**Kick-off: round reversing lamp for buses**

Bus builders and fleet workshops need a round, clear reversing lamp for the rear panel. It lights when reverse is selected. Fleets buy it on price, so it has to be cheap, but it must last on a bus. Plan for 60,000 a year.

**Fits the vehicle**
- Painted steel panel with a 60 mm central cut-out. Four 1/4-inch pan-head tapping screws (heads up to 12.5 mm, set to 2 N m) sit at top, bottom, left and right on a 156 mm circle. The fitter has the screws.
- At most 200 mm across, 50 mm in front of the panel and 45 mm behind it, including the bend of the wire.
- At most 450 g, because the panel is thin and shakes.
- One fused 12 V feed; the body is the return. Fitters won't scrape paint. At least 150 mm of 16 AWG wire must hang free for a splice.

**Bulb**
- Trade number 1141 (BA15s, 18 W, up to 50.8 mm long), which fleets stock.
- Changed from outside with a screwdriver, the lamp staying on the bus. Pushing the bulb in takes 25 N at most. What comes off must go back only one way round.

**Light**
- At least 80 cd straight back, never over 300 cd, and 15 cd at 45 degrees to each side.

**Duty and surroundings**
- Lit for up to 10 minutes at a time on a 40 °C day. It should survive being left on.
- Down to -40 °C, with rain, road spray, salt and 10 g of vibration. It won't be submerged, but it must not hold water.

**Our means**
We have press, moulding, machining, wire and assembly departments. Outside suppliers cover castings, glass, coatings, rubber, foam, cable, fasteners, electronics and lamps.

# The design

**What the bulb and the panel dictate**

The longest 1141 is 50.8 mm. With 8 mm of air over the hot glass and a 3 mm lens it needs 62 mm, but only 50 mm is allowed in front of the panel. So the bulb either lies across the lamp or stands through the cut-out.

Lying across, it fits in front. Its cap and socket then shade one side of the lens, and the socket needs a bracket. Standing on the axis, it lights the lens equally on all sides and the socket can sit in a cup moulded into the base. I stand it up. The cup is about 35 mm across at the panel, well inside the 60 mm cut-out.

The lamp is 180 mm across, which leaves room for a seal outside the mounting screws. It stands 45 mm in front of the panel and 30.6 mm behind, or 37 mm with the lead bent aside.

**Two sets of screws**

The base stays on the bus while the lens comes off. Four mounting screws hold the base on the 156 mm circle. Four No. 6 screws hold the lens on a 160 mm circle, turned 45 degrees. The lens has open wells over the mounting screws. They are 14 mm wide at the foot, where the 12.5 mm heads sit, so that the lens can lift off past them. A key on the lens drops into an 11 mm gap in the base's lip, at the bottom, so it goes on one way only.

**Getting light out of a shallow lamp**

The filament is only about 19 mm behind the lens. A 55 degree acrylic face can straighten light that arrives at about 33 degrees, which is reached some 12 mm from the axis. Near the rim the light arrives at over 80 degrees. Refracting rings alone therefore serve only the middle.

A metallised parabolic dish would collect the rest, but it adds a vacuum coating and a lacquer, in a lamp open to damp air. I use 22 reflecting prisms on the inside of the lens, behind all but the two innermost of its 24 rings. They come out of the mould at no extra step. Flutes 4.5 mm wide cross the rings and spread the beam sideways. The base is moulded pale to return some stray light.

At 45 degrees to the side, rings and prisms alone would give an estimated 11 cd of the 15 asked. The filament's own light at that angle leaves the lens about 20 mm from the axis. So the lens has a plain patch there on each side, free of rings, flutes and prisms, through which the bare filament shows. Each patch is 12 mm high, reaches from 14 to 24 mm from the centre and is 2.2 mm thick.

**Lens material against heat and mass**

Pressed glass would ignore the heat. At 4 mm its face weighs 240 cm² × 0.4 cm × 2.5 g/cm³ = 240 g and its skirt some 90 g. With at least 150 g of base and fittings, that passes 450 g. Polycarbonate stands more heat than acrylic but needs a coating against sunlight. I choose clear acrylic, 2.5 mm thick between the prisms, but its thin heat margin is still open.

**Hard stops, so that no screw crushes anything soft**

Each lens screw stops on a sleeve of the base that passes through the lens. The acrylic carries only the gasket's push. At -40 °C the lens shrinks by 80 mm × 0.00007 × 60 K = 0.34 mm at the screws, and the sleeves have 0.4 mm of play a side. The stop also squeezes the 3 mm foam gasket to 2 mm. The screws engage the base by 8.7 mm, point included.

Each mounting screw bears on a solid boss that runs down to the panel. At 2 N m the clamp force is about 2 / (0.2 × 0.00635) = 1,575 N. On the 80 mm² foot of a boss that is 20 MPa.

**Base: plastic, with its own earth path**

A pressed steel base would be its own earth, but it rusts where salt finds a chip, and bosses, posts and cup would be extra pieces. I mould the base in 30% glass-filled nylon, with 2.4 mm walls and 1.4 mm ribs.

The return then needs a conductor. A second wire gives the fitter another terminal and paint to scrape. Instead a brass strap, 16 × 0.5 mm, runs from under the socket to one side mounting hole, where the boss clamps its eye on the panel. Two teeth, 5.6 mm apart at their nearest edges, bite the 6.35 mm screw thread and scrape the paint. The strap leaves the lamp through a slot inside the gasket's sealing line.

**Holding the bulb and feeding it**

The socket is a drawn brass cup of 15.5 mm bore, for the 15.2 mm cap. Its two J-shaped slots take the bulb's pins: push 1.5 mm, turn 36 degrees, let go. One stainless spring (0.9 mm wire, 11 mm outside, two active coils) holds the bulb and closes both contacts. Its rate is 70,000 × 0.9⁴ / (8 × 10.1³ × 2) = 2.8 N/mm. That gives 10.3 N seated, at 3.7 mm of squeeze, and 14.5 N at full push.

A moulded polyester washer carries the live contact and keeps it off spring and socket. The contact is headed brass, crimped on the lead. The lead leaves through a hollow rivet, closed by a rubber seal whose thin lip lets it slide.

**Water: keep it out, and let it out**

The lens's skirt and well tubes press on one gasket, so water standing in a well stays outside. A foam pad seals the back to the panel. A closed lamp would suck water in as it cools, so two notches, 4 × 3 mm, in the lens's foot drain and vent it at the bottom.

**How 60,000 a year are made**

- Lens, base and washer are injection moulded. The lens's skirt and wells and the base's main walls have draft. The washer has a flat on its rim, so its gate mark cannot rub in the socket.
- The strap comes from a progressive die with its tail straight; the last fold is made in the lamp.
- The socket's blank is about 40 mm for a 16 mm cup, a ratio of 2.5. That is too much for one draw, so it takes three with an anneal. The slots are pierced afterwards.
- The contact is cold headed and the spring coiled. Gasket and pad are die-cut foam. The seal is compression moulded.
- Bulb, lead (180 mm), lens screws and the 6 mm tubular rivet are bought.

**Building it up from the cup**

Solder the socket to the strap and lower both into the base, the tail going down its slot. Rivet from behind, curling the tube on the socket's floor, and fold the tail under its boss. Push the seal into the rivet. Drop in the spring and washer, then thread the lead, with its contact crimped on, out through them. Fit bulb, gasket, lens and four screws. Stick on the pad last.

**Check against the brief**

- Size: met. 180 mm across (200 allowed), 45 mm in front (50), 37 mm behind with the lead (45).
- Mass: met on paper, at a budget of 363 g against 450 g; a sample is to be weighed.
- Cut-out and screw places: met. The 35 mm cup passes the 60 mm cut-out, and four 7 mm holes sit on the 156 mm circle.
- Screw torque: to be tested. The boss over the strap's eye bears on only about 52 mm², so 30 MPa, about where damp glass-filled nylon starts to creep. Retightening must be tested, and if the clamp slackens, that boss needs a metal sleeve.
- Earth without scraping: to be tested on painted panels. A thinner screw misses the teeth and relies on their tips pressing through the paint.
- Free lead: met, 160 mm or more against 150 mm, even with the bulb out. It has no strain relief, because it must slide with the contact. A pull above the spring's 10.3 N can therefore take the contact off the bulb; a clip that leaves the lead some slack has to be added.
- Bulb change with a screwdriver, lens one way round: the key sees to the second, but in hard cold the lens could bind on the mounting screws' heads. A screw can sit 0.33 mm off centre in the 7 mm hole, and at -40 °C the lens shrinks by 0.33 mm there. A 12.5 mm head thus needs 0.33 + 0.33 = 0.66 mm a side. It has 0.75 mm at the foot of its 14 mm well, but only 0.6 mm at the mouth, where draft narrows the well to 13.7 mm. So the wells must be widened.
- Push on the bulb: to be tested. The spring asks 14.5 N of the 25 N, and the seal's drag comes on top.
- Light: direct light is estimated at 240 cd on the axis and 280 cd at the peak, less some 4% that the plain patches take from the beam. By this estimate the 80 cd minimum is met. The dish adds some, so the 300 cd limit is to be tested; above it, the prisms must fan the beam wider. At 45 degrees the bare filament shows through a plain patch. The 1141 is rated at 21 cd and the acrylic passes about nine tenths, so 21 × 0.9 = 19 cd against 15: met by this estimate, and to be measured on a sample lens.
- Heat: to be tested. I estimate 79 to 87 °C at the lens after 10 minutes and up to 93 °C if left on. Acrylic sags at about 95 °C. If a sample lens softens, coated polycarbonate must replace it.
- Vibration: the seated bulb and contact weigh about 10 g, so 10.3 N holds them to roughly 100 g. The whole lamp is to be tested.
- Cold, spray and salt: to be tested. The gasket is open at the two drains, and at the earth screw only clamped faces keep water from the strap's slot. The rings and the plain patches are on the weather face and can hold dirt.
- Cost: not costed. Pieces, tools and assembly must be priced before release.

design.py (build123d, millimetres) builds the pieces and their assembly, and ends with product, the parts list, where each made piece names the folder of its shop programs. Its other words: bodies: what moves as one, the first standing still; joins: how the copies of a body hold; joints: a tree, each at 0 in the pose drawn; after: joints that move first; flexible: thin and springy; stops: copies that meet at the end of a range; springs: their two ends; order: each copy with the way it comes from, and how far; show: about six seconds of the product at work; stands: false if it is held, hung or bolted down; mounted: what a wall, door or bench holds; set: formed after fitting; part_of: the larger machine; in_place: wound, tied or threaded where it sits; yearly: how many are made in a year; spec: the ratings, loads, sizes and flows of such a product; lead: screwed in along its way; aside: pushed off its place meanwhile.

FILE: design.py
from math import asin, atan2, cos, pi, radians, sin, sqrt, tan

from build123d import *


UP = (Align.CENTER, Align.CENTER, Align.MIN)
DOWN = (Align.CENTER, Align.CENTER, Align.MAX)

# On the bus y is level and -x is down. Its four screws are not supplied: 1/4-inch pan-head tapping screws (ASME B18.6.3, heads to 12.5), set to 2 N m
LAMP_D = 180
MOUNT_PCD, MOUNT_HOLE = 156, 7
SCREW_PCD, SCREW_TURN = 160, 45
DRAFT = 1

# Lens; z = 0 is its foot
LENS_H, LENS_FOOT_D, LENS_TOP_D, LENS_EDGE_R, DOME_R = 30, 175.5, 173, 1, 320
LENS_WALL, SKIRT_WALL = 2.5, 3
SPOT_T, SPOT_RISE, SPOT_BEVEL = 3, 0.3, 0.8  # the spot is hollowed, to stand 8 clear of the longest bulb (50.8)
SPOT_D, RINGS, RING_PITCH = 13, 24, 3.2
RING_H, RING_ROOT, RING_SLOPE, RISER_LEAN = 1.7, 0.1, 55, 0.2
PRISM_H, FIRST_PRISM, INDEX = 1.2, 2, 1.49  # the inner rings only refract; the others have a reflecting prism behind them
PRISM_AIM = 0.1  # the share of the dome's slope that a prism allows for; the rest fans the beam out, to keep it under 300 cd
FLUTE_W, FLUTES = 4.5, 39
FLUTE_H = 1
PATCH_Y, PATCH_L, PATCH_W, PATCH_WALL = 19, 10, 12, 2.2  # a plain patch to each side shows the bare filament at 45 degrees
MOUNT_WELL_D, MOUNT_COLLAR_D = 14, 19  # the well narrows to 13.7 at its mouth, which passes a 1/4-inch pan head
SCREW_WELL_D, SCREW_COLLAR_D = 9.6, 15
SCREW_SEAT, SEAT_R, LENS_PLAY = 3.5, 0.5, 0.4  # play a side at sleeves and key, so that the acrylic can grow with heat
PANEL_R = 76
KEY_W = 11  # a gap in the base's lip, at the bottom; the lens's key lies in it, and water leaves under the key
KEY_H, DRAIN_W, DRAIN_H, DRAIN_SPAN = 2.5, 4, 3, 18  # two notches in the foot, beside the lowest boss, drain and vent the lamp

# Base, moulded pale so that its dish returns light; z = 0 is the ledge for the gasket
LIP_H, LIP_T = 4, 1.6
BASE_WALL, RIM_H = 2.4, 11
LEDGE_D, FLOOR_D = 135, 118
CUP_D, CUP_DEPTH, CUP_FLOOR = 29, 39, 3.2
POST_D, POST_H, PILOT_D, PILOT_DEPTH = 8, 1.5, 3, 10
SLEEVE_D, SLEEVE_BORE = 5.6, 3.6  # a lens screw's head stops on this sleeve, so the acrylic bears only the gasket's push
BOSS_D = 12.6  # the plain floor of a mounting well; the boss runs from the screw's head down to the vehicle's panel
RIB_T, RIB_SPAN = 1.4, 20
KERB_L, KERB_H = 18, 1.2  # two kerbs key the strap, and the socket on it, against turning
PLAY = 0.3  # a side, between the base and the strap or foam

# Closed-cell foam
GASKET_T, GASKET_SQUEEZED = 3, 2
PAD_T, PAD_SQUEEZED, PAD_BORE = 3, 2, 100

# Ground strap; it leaves through a slot inside the gasket, and one mounting boss clamps its eye flat on the vehicle's panel
STRAP_W, STRAP_T, TOOTH_GAP, TOOTH_W = 16, 0.5, 5.8, 4  # the eye's two teeth cut into the screw's thread and scrape through the panel's paint
TOOTH_ROOT, TOOTH_ANGLE, TOOTH_R, WINDOW_W = 4.6, 20, 0.5, 10
STRAP_DROP, STRAP_RAMP, STRAP_DIVE, STRAP_REACH = 10, 56.5, 66.7, 85.5
STRAP_CREST, STRAP_BEND_R, STRAP_CORNER, SLOT_W = -0.75, 1, 3, 1.7
SLOT_EDGE = STRAP_DIVE + STRAP_T / 2 + PLAY

# Socket for a BA15s cap (IEC 60061); z = 0 is its underside
SOCKET_BORE, SOCKET_T, SOCKET_H, SOCKET_R = 15.5, 0.5, 21, 1.5
TWIST, PUSH, HOOK_DEPTH, HOOK_W, SLOT_R = 36, 1.5, 0.9, 1.6, 0.5
RIVET_D, RIVET_WALL, RIVET_HEAD, RIVET_HOLE = 6, 0.5, 9, 6.2  # DIN 7340
ROLL_D, ROLL_H = 8.4, 1.5  # the curl that the 3.8 mm of tube beyond the grip give
SPRING_D, SPRING_WIRE, SPRING_COILS, SPRING_FITTED, SPRING_FREE = 11, 0.9, 2, 6.5, 10.2
WASHER_D, WASHER_T, WASHER_HOLE, HUB_D, HUB_H, CONTACT_SINK = 15, 1, 3, 8.8, 1, 0.8
GATE_FLAT = 0.7  # a flat on the washer's rim keeps the gate's vestige off the socket's bore
CONTACT_D, CONTACT_H, CONTACT_EDGE_R = 5, 1, 0.5
BARREL_D, BARREL_L, BARREL_BORE, BARREL_DEPTH, BELL = 2.8, 4.5, 1.9, 4, 0.2  # for 16 AWG, with a bell mouth
CRIMP_BORE, CRIMP_FROM, CRIMP_TO = 1.4, 1.2, 3.6
SEAL_D, SEAL_H, SEAL_BEAD_D, SEAL_BEAD_H, SEAL_BORE = 12, 1.4, 6, 1.2, 3.2
SEAL_LIP, SEAL_GRIP, SEAL_SQUEEZE = 0.6, 0.15, 0.3

# Lead, 16 AWG; its insulation is cut near the tip and left on
LEAD_D, CORE_D, LEAD_BARE, LEAD_SLUG = 2.8, 1.5, 4, 7.5
LEAD_END, LEAD_KNEE, LEAD_CURVE_R = (-139.5, 62), (-62, 66), 120
LEAD_BEND_R = 5

# Bulb 1141: BA15s cap, S8 glass; z = 0 is its foot
BULB_L, GLASS_D, GLASS_T = 48, 25.4, 0.6
CAP_D, CAP_FROM, CAP_TO, CAP_T = 15.2, 2, 19, 0.3
PIN_D, PIN_Z, PIN_SPAN, FOOT_D, FOOT_H = 2, 6.5, 17, 4.5, 1
LIGHT_CENTRE, FILAMENT_L, FILAMENT_D, STEM_D, STEM_TOP = 31.8, 7, 0.8, 9, 28

# Lens screw, No. 6 x 1/2 truss head (ASME B18.6.3)
HEAD_D, HEAD_H, CROSS_L, CROSS_W = 8, 2.2, 4.3, 1
SCREW_D, SCREW_L, SCREW_PITCH, CROSS_FLOOR = 3.5, 12.7, 1.3, 0.2

# Heights in the lamp
LEDGE_Z = 50
LENS_Z = LEDGE_Z + GASKET_SQUEEZED
BACK_Z = LEDGE_Z - CUP_DEPTH - CUP_FLOOR
SOCKET_Z = LEDGE_Z - CUP_DEPTH + STRAP_T
SPRING_Z = SOCKET_Z + SOCKET_T
WASHER_Z = SPRING_Z + SPRING_FITTED
CONTACT_Z = WASHER_Z + WASHER_T - CONTACT_SINK
BULB_Z = CONTACT_Z + CONTACT_H
FILAMENT_Z = PIN_Z + PIN_D / 2 + LIGHT_CENTRE
GRIP = SPRING_Z - BACK_Z
BOSS_DEPTH = RIM_H + PAD_SQUEEZED


def mount_places():
    return PolarLocations(MOUNT_PCD / 2, 4)


def screw_places():
    return PolarLocations(SCREW_PCD / 2, 4, SCREW_TURN)


def beside_mounts():
    """Two places at each mounting hole, one to each side along the rim."""
    return [Rot(0, 0, turn) * Pos(MOUNT_PCD / 2, side * RIB_SPAN / 2) for turn in range(0, 360, 90) for side in (1, -1)]


def drain_places():
    return [Pos((SKIRT_WALL - LENS_FOOT_D) / 2, side * DRAIN_SPAN / 2) for side in (1, -1)]


def dome(r, over=0):
    """The point at radius r on the lens's smooth face, or so far over it."""
    return r, LENS_H - RING_H - DOME_R + sqrt(DOME_R**2 - r**2) + over


def prism(r):
    """Root, tip and outer root of a prism inside the lens. The filament's light enters its riser, and its flank reflects it along the axis."""
    tip = dome(r + RISER_LEAN, -LENS_WALL - PRISM_H)
    rise = atan2(LENS_Z + tip[1] - BULB_Z - FILAMENT_Z, r)
    flank = (pi / 2 - asin(sin(rise) / INDEX)) / 2 - PRISM_AIM * asin(r / DOME_R)
    return dome(r, -LENS_WALL), tip, dome(tip[0] + PRISM_H * tan(flank), -LENS_WALL)


def make_lens():
    foot, top, spot = LENS_FOOT_D / 2, LENS_TOP_D / 2, SPOT_D / 2
    roots = [spot + i * RING_PITCH for i in range(RINGS + 1)]
    teeth = [point for r in roots[:-1] for point in (dome(r, RING_ROOT), dome(r + RISER_LEAN, (RING_PITCH - RISER_LEAN) * tan(radians(RING_SLOPE))))]
    valleys = [dome((i - FLUTES / 2) * FLUTE_W, RING_H - FLUTE_H) for i in range(FLUTES + 1)]
    with BuildPart() as flutes:
        with BuildSketch(Plane.YZ):
            with BuildLine():
                for left, right in zip(valleys, valleys[1:]):
                    ThreePointArc(left, dome(left[0] + FLUTE_W / 2, RING_H), right)
                Polyline(valleys[-1], (valleys[-1][0], -LENS_H), (valleys[0][0], -LENS_H), valleys[0])
            make_face()
        revolve(axis=Axis((0, 0, LENS_H - RING_H - DOME_R), (0, 1, 0)))
    with BuildPart() as rings:
        with BuildSketch(Plane.XZ):
            Polygon(*teeth, dome(roots[-1], -RING_ROOT), (roots[-1], 0), (spot, 0), align=None)
        revolve(axis=Axis.Z)
        with BuildSketch():  # smooth collars, the plain panel and the plain patches
            with mount_places():
                Circle(MOUNT_COLLAR_D / 2)
            with screw_places():
                Circle(SCREW_COLLAR_D / 2)
            SlotArc(CenterArc((0, 0), (PANEL_R + top) / 2, 180 - SCREW_TURN, 2 * SCREW_TURN), top - PANEL_R)
            with GridLocations(0, 2 * PATCH_Y, 1, 2):
                Rectangle(PATCH_W, PATCH_L)
        extrude(amount=LENS_H, mode=Mode.SUBTRACT)
        add(flutes.part, mode=Mode.INTERSECT)
    with BuildPart() as room:
        with BuildSketch(Plane.XZ):
            prisms = [point for r in roots[FIRST_PRISM:-1] for point in prism(r)]
            Polygon((0, 0), (0, LENS_H - SPOT_T), (spot - SPOT_BEVEL, LENS_H - SPOT_T), dome(spot + SPOT_BEVEL, -LENS_WALL), *prisms,
                    dome(top - SKIRT_WALL, -LENS_WALL), (foot - SKIRT_WALL, 0), align=None)
        revolve(axis=Axis.Z)
        with BuildSketch(Plane.YZ):  # no prisms behind the plain patches
            near, far = PATCH_Y - PATCH_L / 2, PATCH_Y + PATCH_L / 2
            Polygon((near, LENS_H / 2), (far, LENS_H / 2), dome(far, -PATCH_WALL), dome(near, -PATCH_WALL), align=None)
        mirror(extrude(amount=PATCH_W / 2, both=True), Plane.XZ)
        with BuildSketch(Plane.XY.offset(LENS_H)):  # bosses round the wells
            with mount_places():
                Circle(MOUNT_COLLAR_D / 2)
            with screw_places():
                Circle(SCREW_COLLAR_D / 2)
        extrude(amount=-LENS_H, taper=DRAFT, mode=Mode.SUBTRACT)
    with BuildPart() as lens:
        with BuildSketch(Plane.XZ) as section:  # centre spot, dome and skirt
            with BuildLine():
                crown = TangentArc((0, LENS_H), (spot - SPOT_BEVEL, LENS_H - SPOT_RISE), tangent=(1, 0))
                bevel = Line(crown @ 1, dome(spot + SPOT_BEVEL))
                RadiusArc(bevel @ 1, dome(top), DOME_R)
                Polyline(dome(top), (foot, 0), (0, 0), crown @ 0)
            make_face()
            fillet(section.vertices().sort_by_distance(dome(top))[0], LENS_EDGE_R)
        revolve(axis=Axis.Z)
        with Locations((-foot, 0)):  # key
            Box(2 * (LAMP_D / 2 - foot - LENS_PLAY), KEY_W - 2 * LENS_PLAY, KEY_H, align=UP)
        with BuildSketch(), mount_places():  # the mounting screws' heads pass right through
            Circle(MOUNT_WELL_D / 2)
        extrude(amount=LENS_H, taper=DRAFT / 2, mode=Mode.SUBTRACT)
        with BuildSketch(Plane.XY.offset(SCREW_SEAT)), screw_places():
            Circle(SCREW_WELL_D / 2)
        extrude(amount=LENS_H, taper=-DRAFT, mode=Mode.SUBTRACT)
        fillet(lens.edges().filter_by_position(Axis.Z, SCREW_SEAT - 0.1, SCREW_SEAT + 0.1), SEAT_R)
        with screw_places():
            Hole(SLEEVE_D / 2 + LENS_PLAY)
        with Locations(drain_places()):
            Box(2 * SKIRT_WALL, DRAIN_W, DRAIN_H, align=UP, mode=Mode.SUBTRACT)
        add(rings.part)
        add(room.part, mode=Mode.SUBTRACT)
    return lens.part


def strap_slot():
    """The slot for the strap's tail, just inside the gasket. It widens toward the back."""
    with BuildPart() as slot:
        with BuildSketch(), Locations((0, SLOT_W / 2 - SLOT_EDGE)):
            Rectangle(STRAP_W + 2 * PLAY, SLOT_W)
        extrude(amount=-RIM_H, taper=-DRAFT / 2)
    return slot.part


def make_base():
    rim, floor, cup = LAMP_D / 2, BASE_WALL - RIM_H, CUP_D / 2
    lean, mitre = tan(radians(DRAFT)), BASE_WALL * tan(radians(22.5))
    cup_top, lip = cup + (CUP_DEPTH + floor) * lean, rim - LIP_T
    with BuildPart() as base:
        with BuildSketch(Plane.XZ) as section:  # socket cup, dish, ledge, lip and hollow rim
            front = [(cup, -CUP_DEPTH), (cup_top, floor), (FLOOR_D / 2, floor), (LEDGE_D / 2, 0), (lip - LIP_H * lean, 0), (lip, LIP_H), (rim - LIP_H * lean, LIP_H)]
            edge = [(rim, 0), (rim - RIM_H * lean, -RIM_H), (rim - BASE_WALL + RIM_H * lean, -RIM_H)]
            back = [(rim - BASE_WALL, -BASE_WALL), (LEDGE_D / 2 + mitre, -BASE_WALL), (FLOOR_D / 2 + mitre, -RIM_H), (cup_top + BASE_WALL, -RIM_H), (cup + BASE_WALL, -CUP_DEPTH - CUP_FLOOR)]
            Polygon((0, -CUP_DEPTH), *front, *edge, *back, (0, -CUP_DEPTH - CUP_FLOOR), align=None)
            for radius, corners in ((0.3, [front[4]]), (0.6, [front[6]]), (1, [front[0], back[0], back[3]]), (3, [front[1], front[2], back[1], back[4]])):
                fillet([section.vertices().sort_by_distance(corner)[0] for corner in corners], radius)
        revolve(axis=Axis.Z)
        with BuildPart(mode=Mode.PRIVATE) as ribs:
            with BuildSketch(Plane.XY.offset(-RIM_H)):
                with screw_places():
                    Circle(POST_D / 2)
                    Rectangle(FLOOR_D / 2, RIB_T)
                with Locations(beside_mounts()):  # with the rim and the dish, these press the pad all round each mounting hole
                    Rectangle(FLOOR_D / 2, RIB_T)
                with mount_places():
                    Rectangle(RIB_T, RIB_SPAN)
                with Locations((0, -SLOT_EDGE - RIB_T / 2)):  # the strap's tail is folded over this one
                    Rectangle(RIB_SPAN, RIB_T)
            extrude(amount=RIM_H - BASE_WALL / 2, taper=-DRAFT / 2)
            with BuildSketch(Plane.XZ):
                Polygon((FLOOR_D / 2, -RIM_H), (rim - 1, -RIM_H), (rim - 1, 0), (LEDGE_D / 2 + 2 * mitre, 0), align=None)
            revolve(axis=Axis.Z, mode=Mode.INTERSECT)
        add(ribs.part)
        with screw_places():  # posts that locate the gasket, with sleeves through the lens and blind pilot holes
            Cylinder(POST_D / 2, POST_H, align=UP)
            Cylinder(SLEEVE_D / 2, GASKET_SQUEEZED + SCREW_SEAT, align=UP)
        with BuildSketch(Plane.XY.offset(POST_H)), screw_places():
            Circle(SLEEVE_BORE / 2)
        extrude(amount=2 * SCREW_SEAT, taper=-DRAFT / 2, mode=Mode.SUBTRACT)
        with BuildSketch(Plane.XY.offset(POST_H)), screw_places():
            Circle(PILOT_D / 2)
        extrude(amount=-PILOT_DEPTH, taper=DRAFT / 2, mode=Mode.SUBTRACT)
        with mount_places():  # mounting bosses
            Cylinder(BOSS_D / 2, GASKET_SQUEEZED, align=UP)
        with BuildSketch(), mount_places():
            Circle(BOSS_D / 2)
        extrude(amount=-BOSS_DEPTH, taper=DRAFT / 2)
        with Locations((0, -MOUNT_PCD / 2, -BOSS_DEPTH)):  # one is shorter by the strap's eye
            Cylinder(BOSS_D / 2, STRAP_T, align=UP, mode=Mode.SUBTRACT)
        add(strap_slot(), mode=Mode.SUBTRACT)
        with BuildSketch(), Locations((-lip, 0)):  # gap for the lens's key
            Rectangle(3 * LIP_T, KEY_W)
        extrude(amount=LIP_H, taper=-DRAFT, mode=Mode.SUBTRACT)
        with Locations((0, 0, -CUP_DEPTH)), GridLocations(STRAP_W + 2 * PLAY + RIB_T, 0, 2, 1):
            Box(RIB_T, KERB_L, KERB_H, align=UP)
        with mount_places():
            Hole(MOUNT_HOLE / 2)
        with BuildSketch(Plane.XY.offset(-BASE_WALL)), mount_places():
            Circle(MOUNT_HOLE / 2)
        extrude(amount=-BOSS_DEPTH, taper=-DRAFT / 2, mode=Mode.SUBTRACT)
        Hole(RIVET_HOLE / 2)
    return base.part


def make_gasket():
    with BuildPart() as gasket:
        with BuildSketch():
            Circle(LENS_FOOT_D / 2)
            Circle(LEDGE_D / 2, mode=Mode.SUBTRACT)
            with mount_places():
                Circle(BOSS_D / 2 + PLAY, mode=Mode.SUBTRACT)
            with screw_places():
                Circle(POST_D / 2 + PLAY, mode=Mode.SUBTRACT)
        extrude(amount=GASKET_T)
    return gasket.part


def pad_window():
    """Corners of the window in which the strap's eye meets the vehicle's panel."""
    side, near, far = STRAP_W / 2 + PLAY, STRAP_T + PLAY - STRAP_DIVE, -STRAP_REACH - PLAY
    return [(side, near), (-side, near), (-side, far), (side, far)]


def make_pad():
    with BuildPart() as pad:
        with BuildSketch():
            Circle(LAMP_D / 2)
            Circle(PAD_BORE / 2, mode=Mode.SUBTRACT)
            with mount_places():
                Circle(BOSS_D / 2, mode=Mode.SUBTRACT)
            Polygon(*pad_window(), align=None, mode=Mode.SUBTRACT)
        extrude(amount=PAD_T)
    return pad.part


def strap_path():
    """(y, z) of the strap's middle plane in the base: under the socket, up the cup, over the dish, up its slope, down the slot, under the boss."""
    low, floor, eye = STRAP_T / 2 - CUP_DEPTH, STRAP_T / 2 + BASE_WALL - RIM_H, STRAP_T / 2 - BOSS_DEPTH
    return [(STRAP_W / 2, low), (-STRAP_DROP, low), (-STRAP_DROP, floor), (-STRAP_RAMP, floor), (floor - STRAP_CREST - STRAP_RAMP, STRAP_CREST),
            (-STRAP_DIVE, STRAP_CREST), (-STRAP_DIVE, eye), (-STRAP_REACH, eye)]


def make_strap():
    """Drawn as set: the tail goes straight down through its slot, and is then folded under the boss."""
    eye, tip = strap_path()[-1][1], TOOTH_GAP / 2
    with BuildPart() as strap:
        with BuildSketch(Plane.YZ):
            with BuildLine():
                FilletPolyline(*strap_path(), radius=STRAP_BEND_R + STRAP_T / 2)
            trace(line_width=STRAP_T)
        extrude(amount=STRAP_W / 2, both=True)
        tips = strap.edges().filter_by(Axis.Z).group_by(Axis.Y)
        fillet(tips[0] + tips[-1], STRAP_CORNER)
        Hole(RIVET_HOLE / 2)
        with BuildSketch(Plane.XY.offset(eye)), Locations((0, -MOUNT_PCD / 2)):
            RectangleRounded(WINDOW_W, MOUNT_HOLE, TOOTH_R)
        extrude(amount=STRAP_T, both=True, mode=Mode.SUBTRACT)
        with BuildSketch(Plane.XZ.offset(MOUNT_PCD / 2)):  # teeth, bent toward the panel from the window's sides
            with BuildLine():
                FilletPolyline((WINDOW_W / 2, eye), (TOOTH_ROOT, eye), (tip, eye - (TOOTH_ROOT - tip) * tan(radians(TOOTH_ANGLE))), radius=TOOTH_R + STRAP_T / 2)
            trace(line_width=STRAP_T)
        mirror(extrude(amount=TOOTH_W / 2, both=True), Plane.YZ)
    return strap.part


def bayonet_slot():
    """(y, z, corner radius) of the J slot on the socket's +x side: entry, run, seat and hook."""
    side = (SOCKET_BORE / 2 + SOCKET_T) * sin(radians(TWIST / 2)) + PIN_D / 2 / cos(radians(TWIST / 2))
    seat = BULB_Z + PIN_Z + PIN_D / 2 - SOCKET_Z
    low, hook, mouth = seat - PIN_D - PUSH, seat - HOOK_DEPTH, SOCKET_H + 1
    return [(side, mouth, 0), (side, low, SLOT_R), (-side, low, SLOT_R), (-side, seat, SLOT_R), (-HOOK_W / 2, seat, 0.3),
            (-HOOK_W / 2, hook, SLOT_R), (HOOK_W / 2, hook, SLOT_R), (HOOK_W / 2, mouth, 0)]


def make_socket():
    with BuildPart() as socket:
        Cylinder(SOCKET_BORE / 2 + SOCKET_T, SOCKET_H, align=UP)
        fillet(socket.edges().sort_by(Axis.Z)[0], SOCKET_R + SOCKET_T)
        offset(amount=-SOCKET_T, openings=socket.faces().sort_by(Axis.Z)[-1])
        Hole(RIVET_HOLE / 2)
        with BuildSketch(Plane.YZ, Plane.YZ.rotated((0, 0, 180))) as slot:
            Polygon(*[corner[:2] for corner in bayonet_slot()], align=None)
            for y, z, radius in bayonet_slot()[1:-1]:
                fillet(slot.vertices().sort_by_distance((y, z))[0], radius)
        extrude(amount=SOCKET_BORE, mode=Mode.SUBTRACT)
    return socket.part


def make_rivet():
    """Drawn as set: the flange bears on the back of the cup at z = 0, and the other end is curled onto the socket's floor."""
    bore, curl = RIVET_D / 2 - RIVET_WALL, GRIP + ROLL_H - RIVET_WALL / 2
    tube, roll = bore + RIVET_WALL / 2, (ROLL_D - RIVET_WALL) / 2
    with BuildPart() as rivet:
        with BuildSketch(Plane.XZ):
            with BuildLine():
                crest = CenterArc(((tube + roll) / 2, curl - (roll - tube) / 2), (roll - tube) / 2, 0, 180)
                Line((roll, GRIP), crest @ 0)
                Line(crest @ 1, (tube, 0))
            trace(line_width=RIVET_WALL)
        revolve(axis=Axis.Z)
        Cylinder(RIVET_HEAD / 2, RIVET_WALL, align=DOWN)
        Hole(bore)
    return rivet.part

def make_seal():
    """z = 0 lies on the back of the cup, which the rim presses round the rivet's flange. The bead snaps onto the rivet's curl.
    Only a thin lip with a lead-in grips the lead, so that the spring can move it."""
    bore, lip, stem, neck = SEAL_BORE / 2, LEAD_D / 2 - SEAL_GRIP, RIVET_D / 2 - RIVET_WALL, GRIP + ROLL_H - SEAL_GRIP
    rim = RIVET_HEAD / 2 + PLAY
    with BuildPart() as seal:
        with BuildSketch(Plane.XZ):
            Polygon((bore, 0), (lip, SEAL_LIP - SEAL_H), (lip, -SEAL_H), (SEAL_D / 2, -SEAL_H), (SEAL_D / 2, SEAL_SQUEEZE),
                    (rim, SEAL_SQUEEZE), (rim, -RIVET_WALL), (stem, -RIVET_WALL), (stem, neck), (SEAL_BEAD_D / 2, neck),
                    (SEAL_BEAD_D / 2, neck + SEAL_BEAD_H / 4), (stem - SEAL_GRIP, neck + SEAL_BEAD_H), (bore, neck + SEAL_BEAD_H), align=None)
        revolve(axis=Axis.Z)
    return seal.part


def make_spring():
    with BuildPart() as spring:
        Cylinder(SPRING_D / 2, SPRING_FITTED, align=UP)
        Hole(SPRING_D / 2 - SPRING_WIRE)
    return spring.part


def make_washer():
    with BuildPart() as washer:
        Cylinder(WASHER_D / 2, WASHER_T, align=UP)
        split(bisect_by=Plane.YZ.offset(WASHER_D / 2 - GATE_FLAT), keep=Keep.BOTTOM)
        Cylinder(HUB_D / 2, HUB_H, align=DOWN)  # centres the spring and keeps it off the contact
        with Locations((0, 0, WASHER_T)):
            CounterBoreHole(WASHER_HOLE / 2, CONTACT_D / 2 + PLAY, CONTACT_SINK)
    return washer.part

def make_contact(crimp=CRIMP_BORE):
    """z = 0 is the underside of the head. Drawn as set: the barrel's waist is crimped on the lead's core."""
    def wall(d, waist):
        return [(d / 2, BELL - CRIMP_FROM), (waist / 2, -CRIMP_FROM), (waist / 2, -CRIMP_TO), (d / 2, -BELL - CRIMP_TO)]
    outside, inside = wall(BARREL_D, sqrt(BARREL_D**2 - BARREL_BORE**2 + crimp**2)), wall(BARREL_BORE, crimp)
    mouth = [(BARREL_D / 2, -BARREL_L), (BARREL_BORE / 2 + BELL, -BARREL_L), (BARREL_BORE / 2, BELL - BARREL_L)]
    with BuildPart() as contact:
        with BuildSketch(Plane.XZ):
            Polygon((0, 0), (BARREL_D / 2, 0), *outside, *mouth, *inside[::-1], (BARREL_BORE / 2, BARREL_DEPTH - BARREL_L), (0, BARREL_DEPTH - BARREL_L), align=None)
        revolve(axis=Axis.Z)
        Cylinder(CONTACT_D / 2, CONTACT_H, align=UP)
        fillet(contact.edges().sort_by(Axis.Z)[-1], CONTACT_EDGE_R)
    return contact.part


def make_bulb_cap():
    with BuildPart() as cap:
        with Locations((0, 0, CAP_FROM)):
            Cylinder(CAP_D / 2, CAP_TO - CAP_FROM, align=UP)
        with Locations((0, 0, PIN_Z)):
            Cylinder(PIN_D / 2, PIN_SPAN, rotation=(0, 90, 0))
        Hole(CAP_D / 2 - CAP_T)
    return cap.part


def make_bulb_glass():
    """The envelope, with the stem and the insulator that fill the cap."""
    neck, middle = CAP_D / 2 - CAP_T, (0, BULB_L - GLASS_D / 2)
    plug = [(neck, CAP_FROM), (FOOT_D / 2 + 1, FOOT_H), (0, FOOT_H)]
    stem = [(neck - GLASS_T, CAP_TO), (STEM_D / 2, CAP_TO), (STEM_D / 2, STEM_TOP), (0, STEM_TOP)]
    with BuildPart() as glass:
        for wall, below, mode in ((0, plug, Mode.ADD), (GLASS_T, stem, Mode.SUBTRACT)):
            with BuildSketch(Plane.XZ):
                with BuildLine():
                    crown = CenterArc(middle, GLASS_D / 2 - wall, 90, -115)
                    Polyline(crown @ 1, (neck - wall, CAP_TO + 2), *below, crown @ 0)
                make_face()
            revolve(axis=Axis.Z, mode=mode)
        Cylinder(FOOT_D / 4, STEM_TOP, align=UP, mode=Mode.SUBTRACT)  # exhaust tube, left open down to the foot
    return glass.part


def make_bulb_filament():
    with BuildPart() as filament:  # a coil whose wires run on to foot and cap
        with Locations((0, 0, STEM_TOP)), GridLocations(FILAMENT_L, 0, 2, 1):
            Cylinder(FILAMENT_D / 3, FILAMENT_Z - STEM_TOP, align=UP)
        with Locations((0, 0, FILAMENT_Z)):
            Cylinder(FILAMENT_D / 2, FILAMENT_L + FILAMENT_D, rotation=(0, 90, 0))
    return filament.part


def make_bulb_foot():
    with BuildPart() as foot:
        Cylinder(FOOT_D / 2, FOOT_H, align=UP)
        fillet(foot.edges().sort_by(Axis.Z)[0], 0.7)
    return foot.part


def lead_run(d, start, end, bore=0):
    """A length of the lead, from start at the contact to end mm short of its tip."""
    knee, tip = Vector(*LEAD_KNEE, LEAD_D / 2), Vector(*LEAD_END, LEAD_D / 2)
    with BuildPart() as run:
        with BuildLine():
            FilletPolyline((0, 0, start), (0, 0, LEAD_D / 2), knee, tip + (knee - tip).normalized() * end, radius=[LEAD_BEND_R, LEAD_CURVE_R])
        with BuildSketch(Plane.XY.offset(start)):
            Circle(d / 2)
            if bore:
                Circle(bore / 2, mode=Mode.SUBTRACT)
        sweep()
    return run.part


def make_lead_core():
    return lead_run(CORE_D, CONTACT_Z - BARREL_L + BARREL_DEPTH, 0.5)


def make_lead():
    return lead_run(LEAD_D, CONTACT_Z - BARREL_L, LEAD_SLUG + LEAD_BARE, CORE_D)


def make_lead_slug():
    tip = Vector(*LEAD_END, LEAD_D / 2)
    with BuildPart() as slug:
        with BuildSketch(Plane(tip, z_dir=Vector(LEAD_KNEE) - Vector(LEAD_END))):
            Circle(LEAD_D / 2)
            Circle(CORE_D / 2, mode=Mode.SUBTRACT)
        extrude(amount=LEAD_SLUG)
    return slug.part


def make_screw():
    with BuildPart() as screw:
        with BuildSketch(Plane.XZ):
            with BuildLine():
                Polyline((0, HEAD_H), (0, -SCREW_L), (0.4, -SCREW_L), (SCREW_D / 2, 0.8 * SCREW_D - SCREW_L), (SCREW_D / 2, 0), (HEAD_D / 2, 0), (HEAD_D / 2, HEAD_H / 4))
                TangentArc((0, HEAD_H), (HEAD_D / 2, HEAD_H / 4), tangent=(1, 0))
            make_face()
        revolve(axis=Axis.Z)
        with BuildSketch(Plane.XZ, Plane.YZ):  # cross recess
            Polygon((-CROSS_L / 2, HEAD_H), (-CROSS_L / 6, CROSS_FLOOR), (CROSS_L / 6, CROSS_FLOOR), (CROSS_L / 2, HEAD_H), align=None)
        extrude(amount=CROSS_W / 2, both=True, mode=Mode.SUBTRACT)
    return screw.part


if __name__ == "__main__":
    screw = make_screw()
    bulb_place = Location((0, 0, BULB_Z), -TWIST / 2)
    assembly = Compound(children=[
        Location((0, 0, LEDGE_Z)) * make_base(),  # Base-1
        Location((0, 0, LEDGE_Z - RIM_H - PAD_T)) * make_pad(),  # Mounting pad-1
        Location((0, 0, LEDGE_Z)) * make_strap(),  # Ground strap-1
        Location((0, 0, SOCKET_Z)) * make_socket(),  # Socket shell-1
        Location((0, 0, BACK_Z)) * make_rivet(),  # Tubular rivet-1
        Location((0, 0, BACK_Z)) * make_seal(),  # Wire seal-1
        Location((0, 0, SPRING_Z)) * make_spring(),  # Contact spring-1
        Location((0, 0, WASHER_Z)) * make_washer(),  # Insulating washer-1
        Location((0, 0, CONTACT_Z)) * make_contact(),  # Centre contact-1
        Location() * make_lead(),  # Lead-1
        Location() * make_lead_core(),  # Lead core-1
        Location() * make_lead_slug(),  # Lead slug-1
        bulb_place * make_bulb_cap(),  # Bulb cap-1
        bulb_place * make_bulb_glass(),  # Bulb glass-1
        bulb_place * make_bulb_filament(),  # Bulb filament-1
        bulb_place * make_bulb_foot(),  # Bulb foot-1
        Location((0, 0, LEDGE_Z)) * make_gasket(),  # Lens gasket-1
        Location((0, 0, LENS_Z)) * make_lens(),  # Lens-1
        *[Location((0, 0, LENS_Z + SCREW_SEAT)) * place * screw for place in screw_places()],  # Lens screw
    ])

BULB = "bulb 1141, BA15s, 12.8 V 18 W"
BULB_PARTS = ["Bulb cap-1", "Bulb glass-1", "Bulb filament-1", "Bulb foot-1"]
PINS = ["Bulb cap-1", "Socket shell-1"]
LEAD = "lead wire, 16 AWG stranded copper in 105 C PVC, 180 mm, cut and stripped"
LEAD_PARTS = ["Lead-1", "Lead core-1", "Lead slug-1"]
PLUNGER = ["Insulating washer-1", "Centre contact-1", *LEAD_PARTS]  # the lead is limp, and only its inner end follows the contact
Z = [0, 0, 1]

product = {
    "name": "7-inch round backup lamp",
    "yearly": 60000,
    "part_of": "bus",
    "stands": False,
    "mounted": ["Base-1"],
    "pieces": {
        "Lens": {"folder": "lens", "material": "acrylic", "finish": "clear"},
        "Base": {"folder": "base", "material": "PA6-GF30", "finish": "#c6c7c6 plastic"},
        "Lens gasket": {"folder": "lens_gasket", "material": "foam", "finish": "white foam"},
        "Mounting pad": {"folder": "mounting_pad", "material": "foam", "finish": "black foam"},
        "Ground strap": {"folder": "ground_strap", "material": "brass C260", "finish": "brass", "set": True},
        "Socket shell": {"folder": "socket_shell", "material": "brass C260", "finish": "brass"},
        "Centre contact": {"folder": "centre_contact", "material": "brass C260", "finish": "brass", "set": True},
        "Insulating washer": {"folder": "insulating_washer", "material": "PBT-GF30", "finish": "black plastic"},
        "Contact spring": {"folder": "contact_spring", "material": "stainless steel 304", "finish": "stainless steel"},
        "Wire seal": {"folder": "wire_seal", "material": "rubber EPDM", "finish": "black rubber"},
        "Tubular rivet": {"bought": "tubular rivet 6 x 0.5 x 8, DIN 7340, brass, grips 4.1 to 4.4", "material": "brass", "finish": "brass", "grams": 0.8, "set": True},
        "Lens screw": {"bought": "tapping screw No. 6 x 1/2, truss head, cross recess, ASME B18.6.3", "material": "zinc steel", "finish": "yellow zinc", "grams": 1.2,
                       "threads": [{"male": True, "d": SCREW_D, "pitch": -SCREW_PITCH, "from": [0, 0, 0], "to": [0, 0, -SCREW_L]}]},
        "Lead": {"bought": LEAD, "material": "PVC", "finish": "black plastic", "flexible": True},
        "Lead core": {"bought": LEAD, "material": "copper", "finish": "copper", "flexible": True},
        "Lead slug": {"bought": LEAD, "material": "PVC", "finish": "black plastic"},
        "Bulb cap": {"bought": BULB, "material": "brass", "finish": "brass", "grams": 2},
        "Bulb glass": {"bought": BULB, "material": "glass", "finish": "clear", "grams": 6},
        "Bulb filament": {"bought": BULB, "material": "tungsten", "finish": "steel", "grams": 0.1},
        "Bulb foot": {"bought": BULB, "material": "brass", "finish": "tin"},  # a dome of solder on a brass plate
    },
    "bodies": {"frame": ["Base-1"], "plunger": PLUNGER, "bulb": BULB_PARTS},
    "joins": [
        ["Socket shell-1", "Ground strap-1", "solder"],
        *[["Tubular rivet-1", copy, "stake"] for copy in ("Socket shell-1", "Ground strap-1", "Base-1")],  # one rolled end clamps all three
        ["Wire seal-1", "Tubular rivet-1", "snap"],
        ["Centre contact-1", "Lead core-1", "crimp"],
        ["Mounting pad-1", "Base-1", "glue"],  # self-adhesive
    ],
    "joints": [  # with the lens off, the bulb lifts out at the end of its twist, and the contact then rises to the spring's free length
        {"name": "push", "type": "slide", "on": "frame", "moves": "plunger", "at": [0, 0, WASHER_Z], "axis": Z, "range": [-PUSH, 0]},
        {"name": "twist", "type": "hinge", "on": "plunger", "moves": "bulb", "at": [0, 0, BULB_Z + PIN_Z], "axis": Z, "range": [0, TWIST], "after": {"push": -PUSH}},
    ],
    "stops": [{"joint": "push", "at": 0, "between": PINS}, {"joint": "push", "at": -PUSH, "between": PINS},
              {"joint": "twist", "at": 0, "between": PINS}, {"joint": "twist", "at": TWIST, "between": PINS}],
    "springs": [{"copy": "Contact spring-1", "from": ["frame", [0, 0, SPRING_Z]], "to": ["plunger", [0, 0, WASHER_Z]]}],
    "order": [
        {"put": ["Base-1"]},
        {"group": "holder", "steps": [{"put": ["Ground strap-1"]}, {"put": ["Socket shell-1"], "from": Z, "travel": 50}]},
        {"put": ["@holder"], "from": Z, "travel": 50},
        {"put": ["Tubular rivet-1"], "from": [0, 0, -1], "travel": 15},
        {"put": ["Wire seal-1"], "from": [0, 0, -1], "travel": 15},
        {"put": ["Contact spring-1"], "from": Z, "travel": 50},
        {"put": ["Insulating washer-1"], "from": Z, "travel": 40},
        {"group": "pigtail", "steps": [{"put": LEAD_PARTS}, {"put": ["Centre contact-1"], "from": Z, "travel": 10}]},
        {"put": ["@pigtail"], "in_place": "threaded"},
        {"put": BULB_PARTS, "path": [[0, 0, -PUSH], [0, 0, 40]], "lead": -360 * PUSH / TWIST, "at": [0, 0, BULB_Z],
         "aside": {copy: [0, 0, -PUSH] for copy in PLUNGER}},
        {"put": ["Lens gasket-1"], "from": Z, "travel": 30},
        {"put": ["Lens-1"], "from": Z, "travel": 30},
        {"put": [f"Lens screw-{i}" for i in range(1, 5)], "from": Z, "travel": 40},
        {"put": ["Mounting pad-1"], "from": [0, 0, -1], "travel": 40},
    ],
    "show": [
        {"move": {"push": -PUSH}, "seconds": 0.4}, {"move": {"twist": TWIST}, "seconds": 0.6}, {"move": {"twist": 0}, "seconds": 0.6}, {"move": {"push": 0}, "seconds": 0.4},
        {"light": True, "seconds": 3.5}, {"light": False, "seconds": 0.5},
    ],
    # The vehicle switches and fuses the feed, and its body is the return. The lamp is for reversing, minutes at a time, and is splash-proof only.
    "spec": {"volts": 12, "watts": 18, "size": [None, LAMP_D, None], "grams": 363, "mates": [["Base-1", f"PCD {MOUNT_PCD}"]],
             "loads": [{"on": "Bulb glass-1", "newtons": 25, "way": [0, 0, -1], "at": [0, 0, BULB_Z + BULB_L]}]},
}
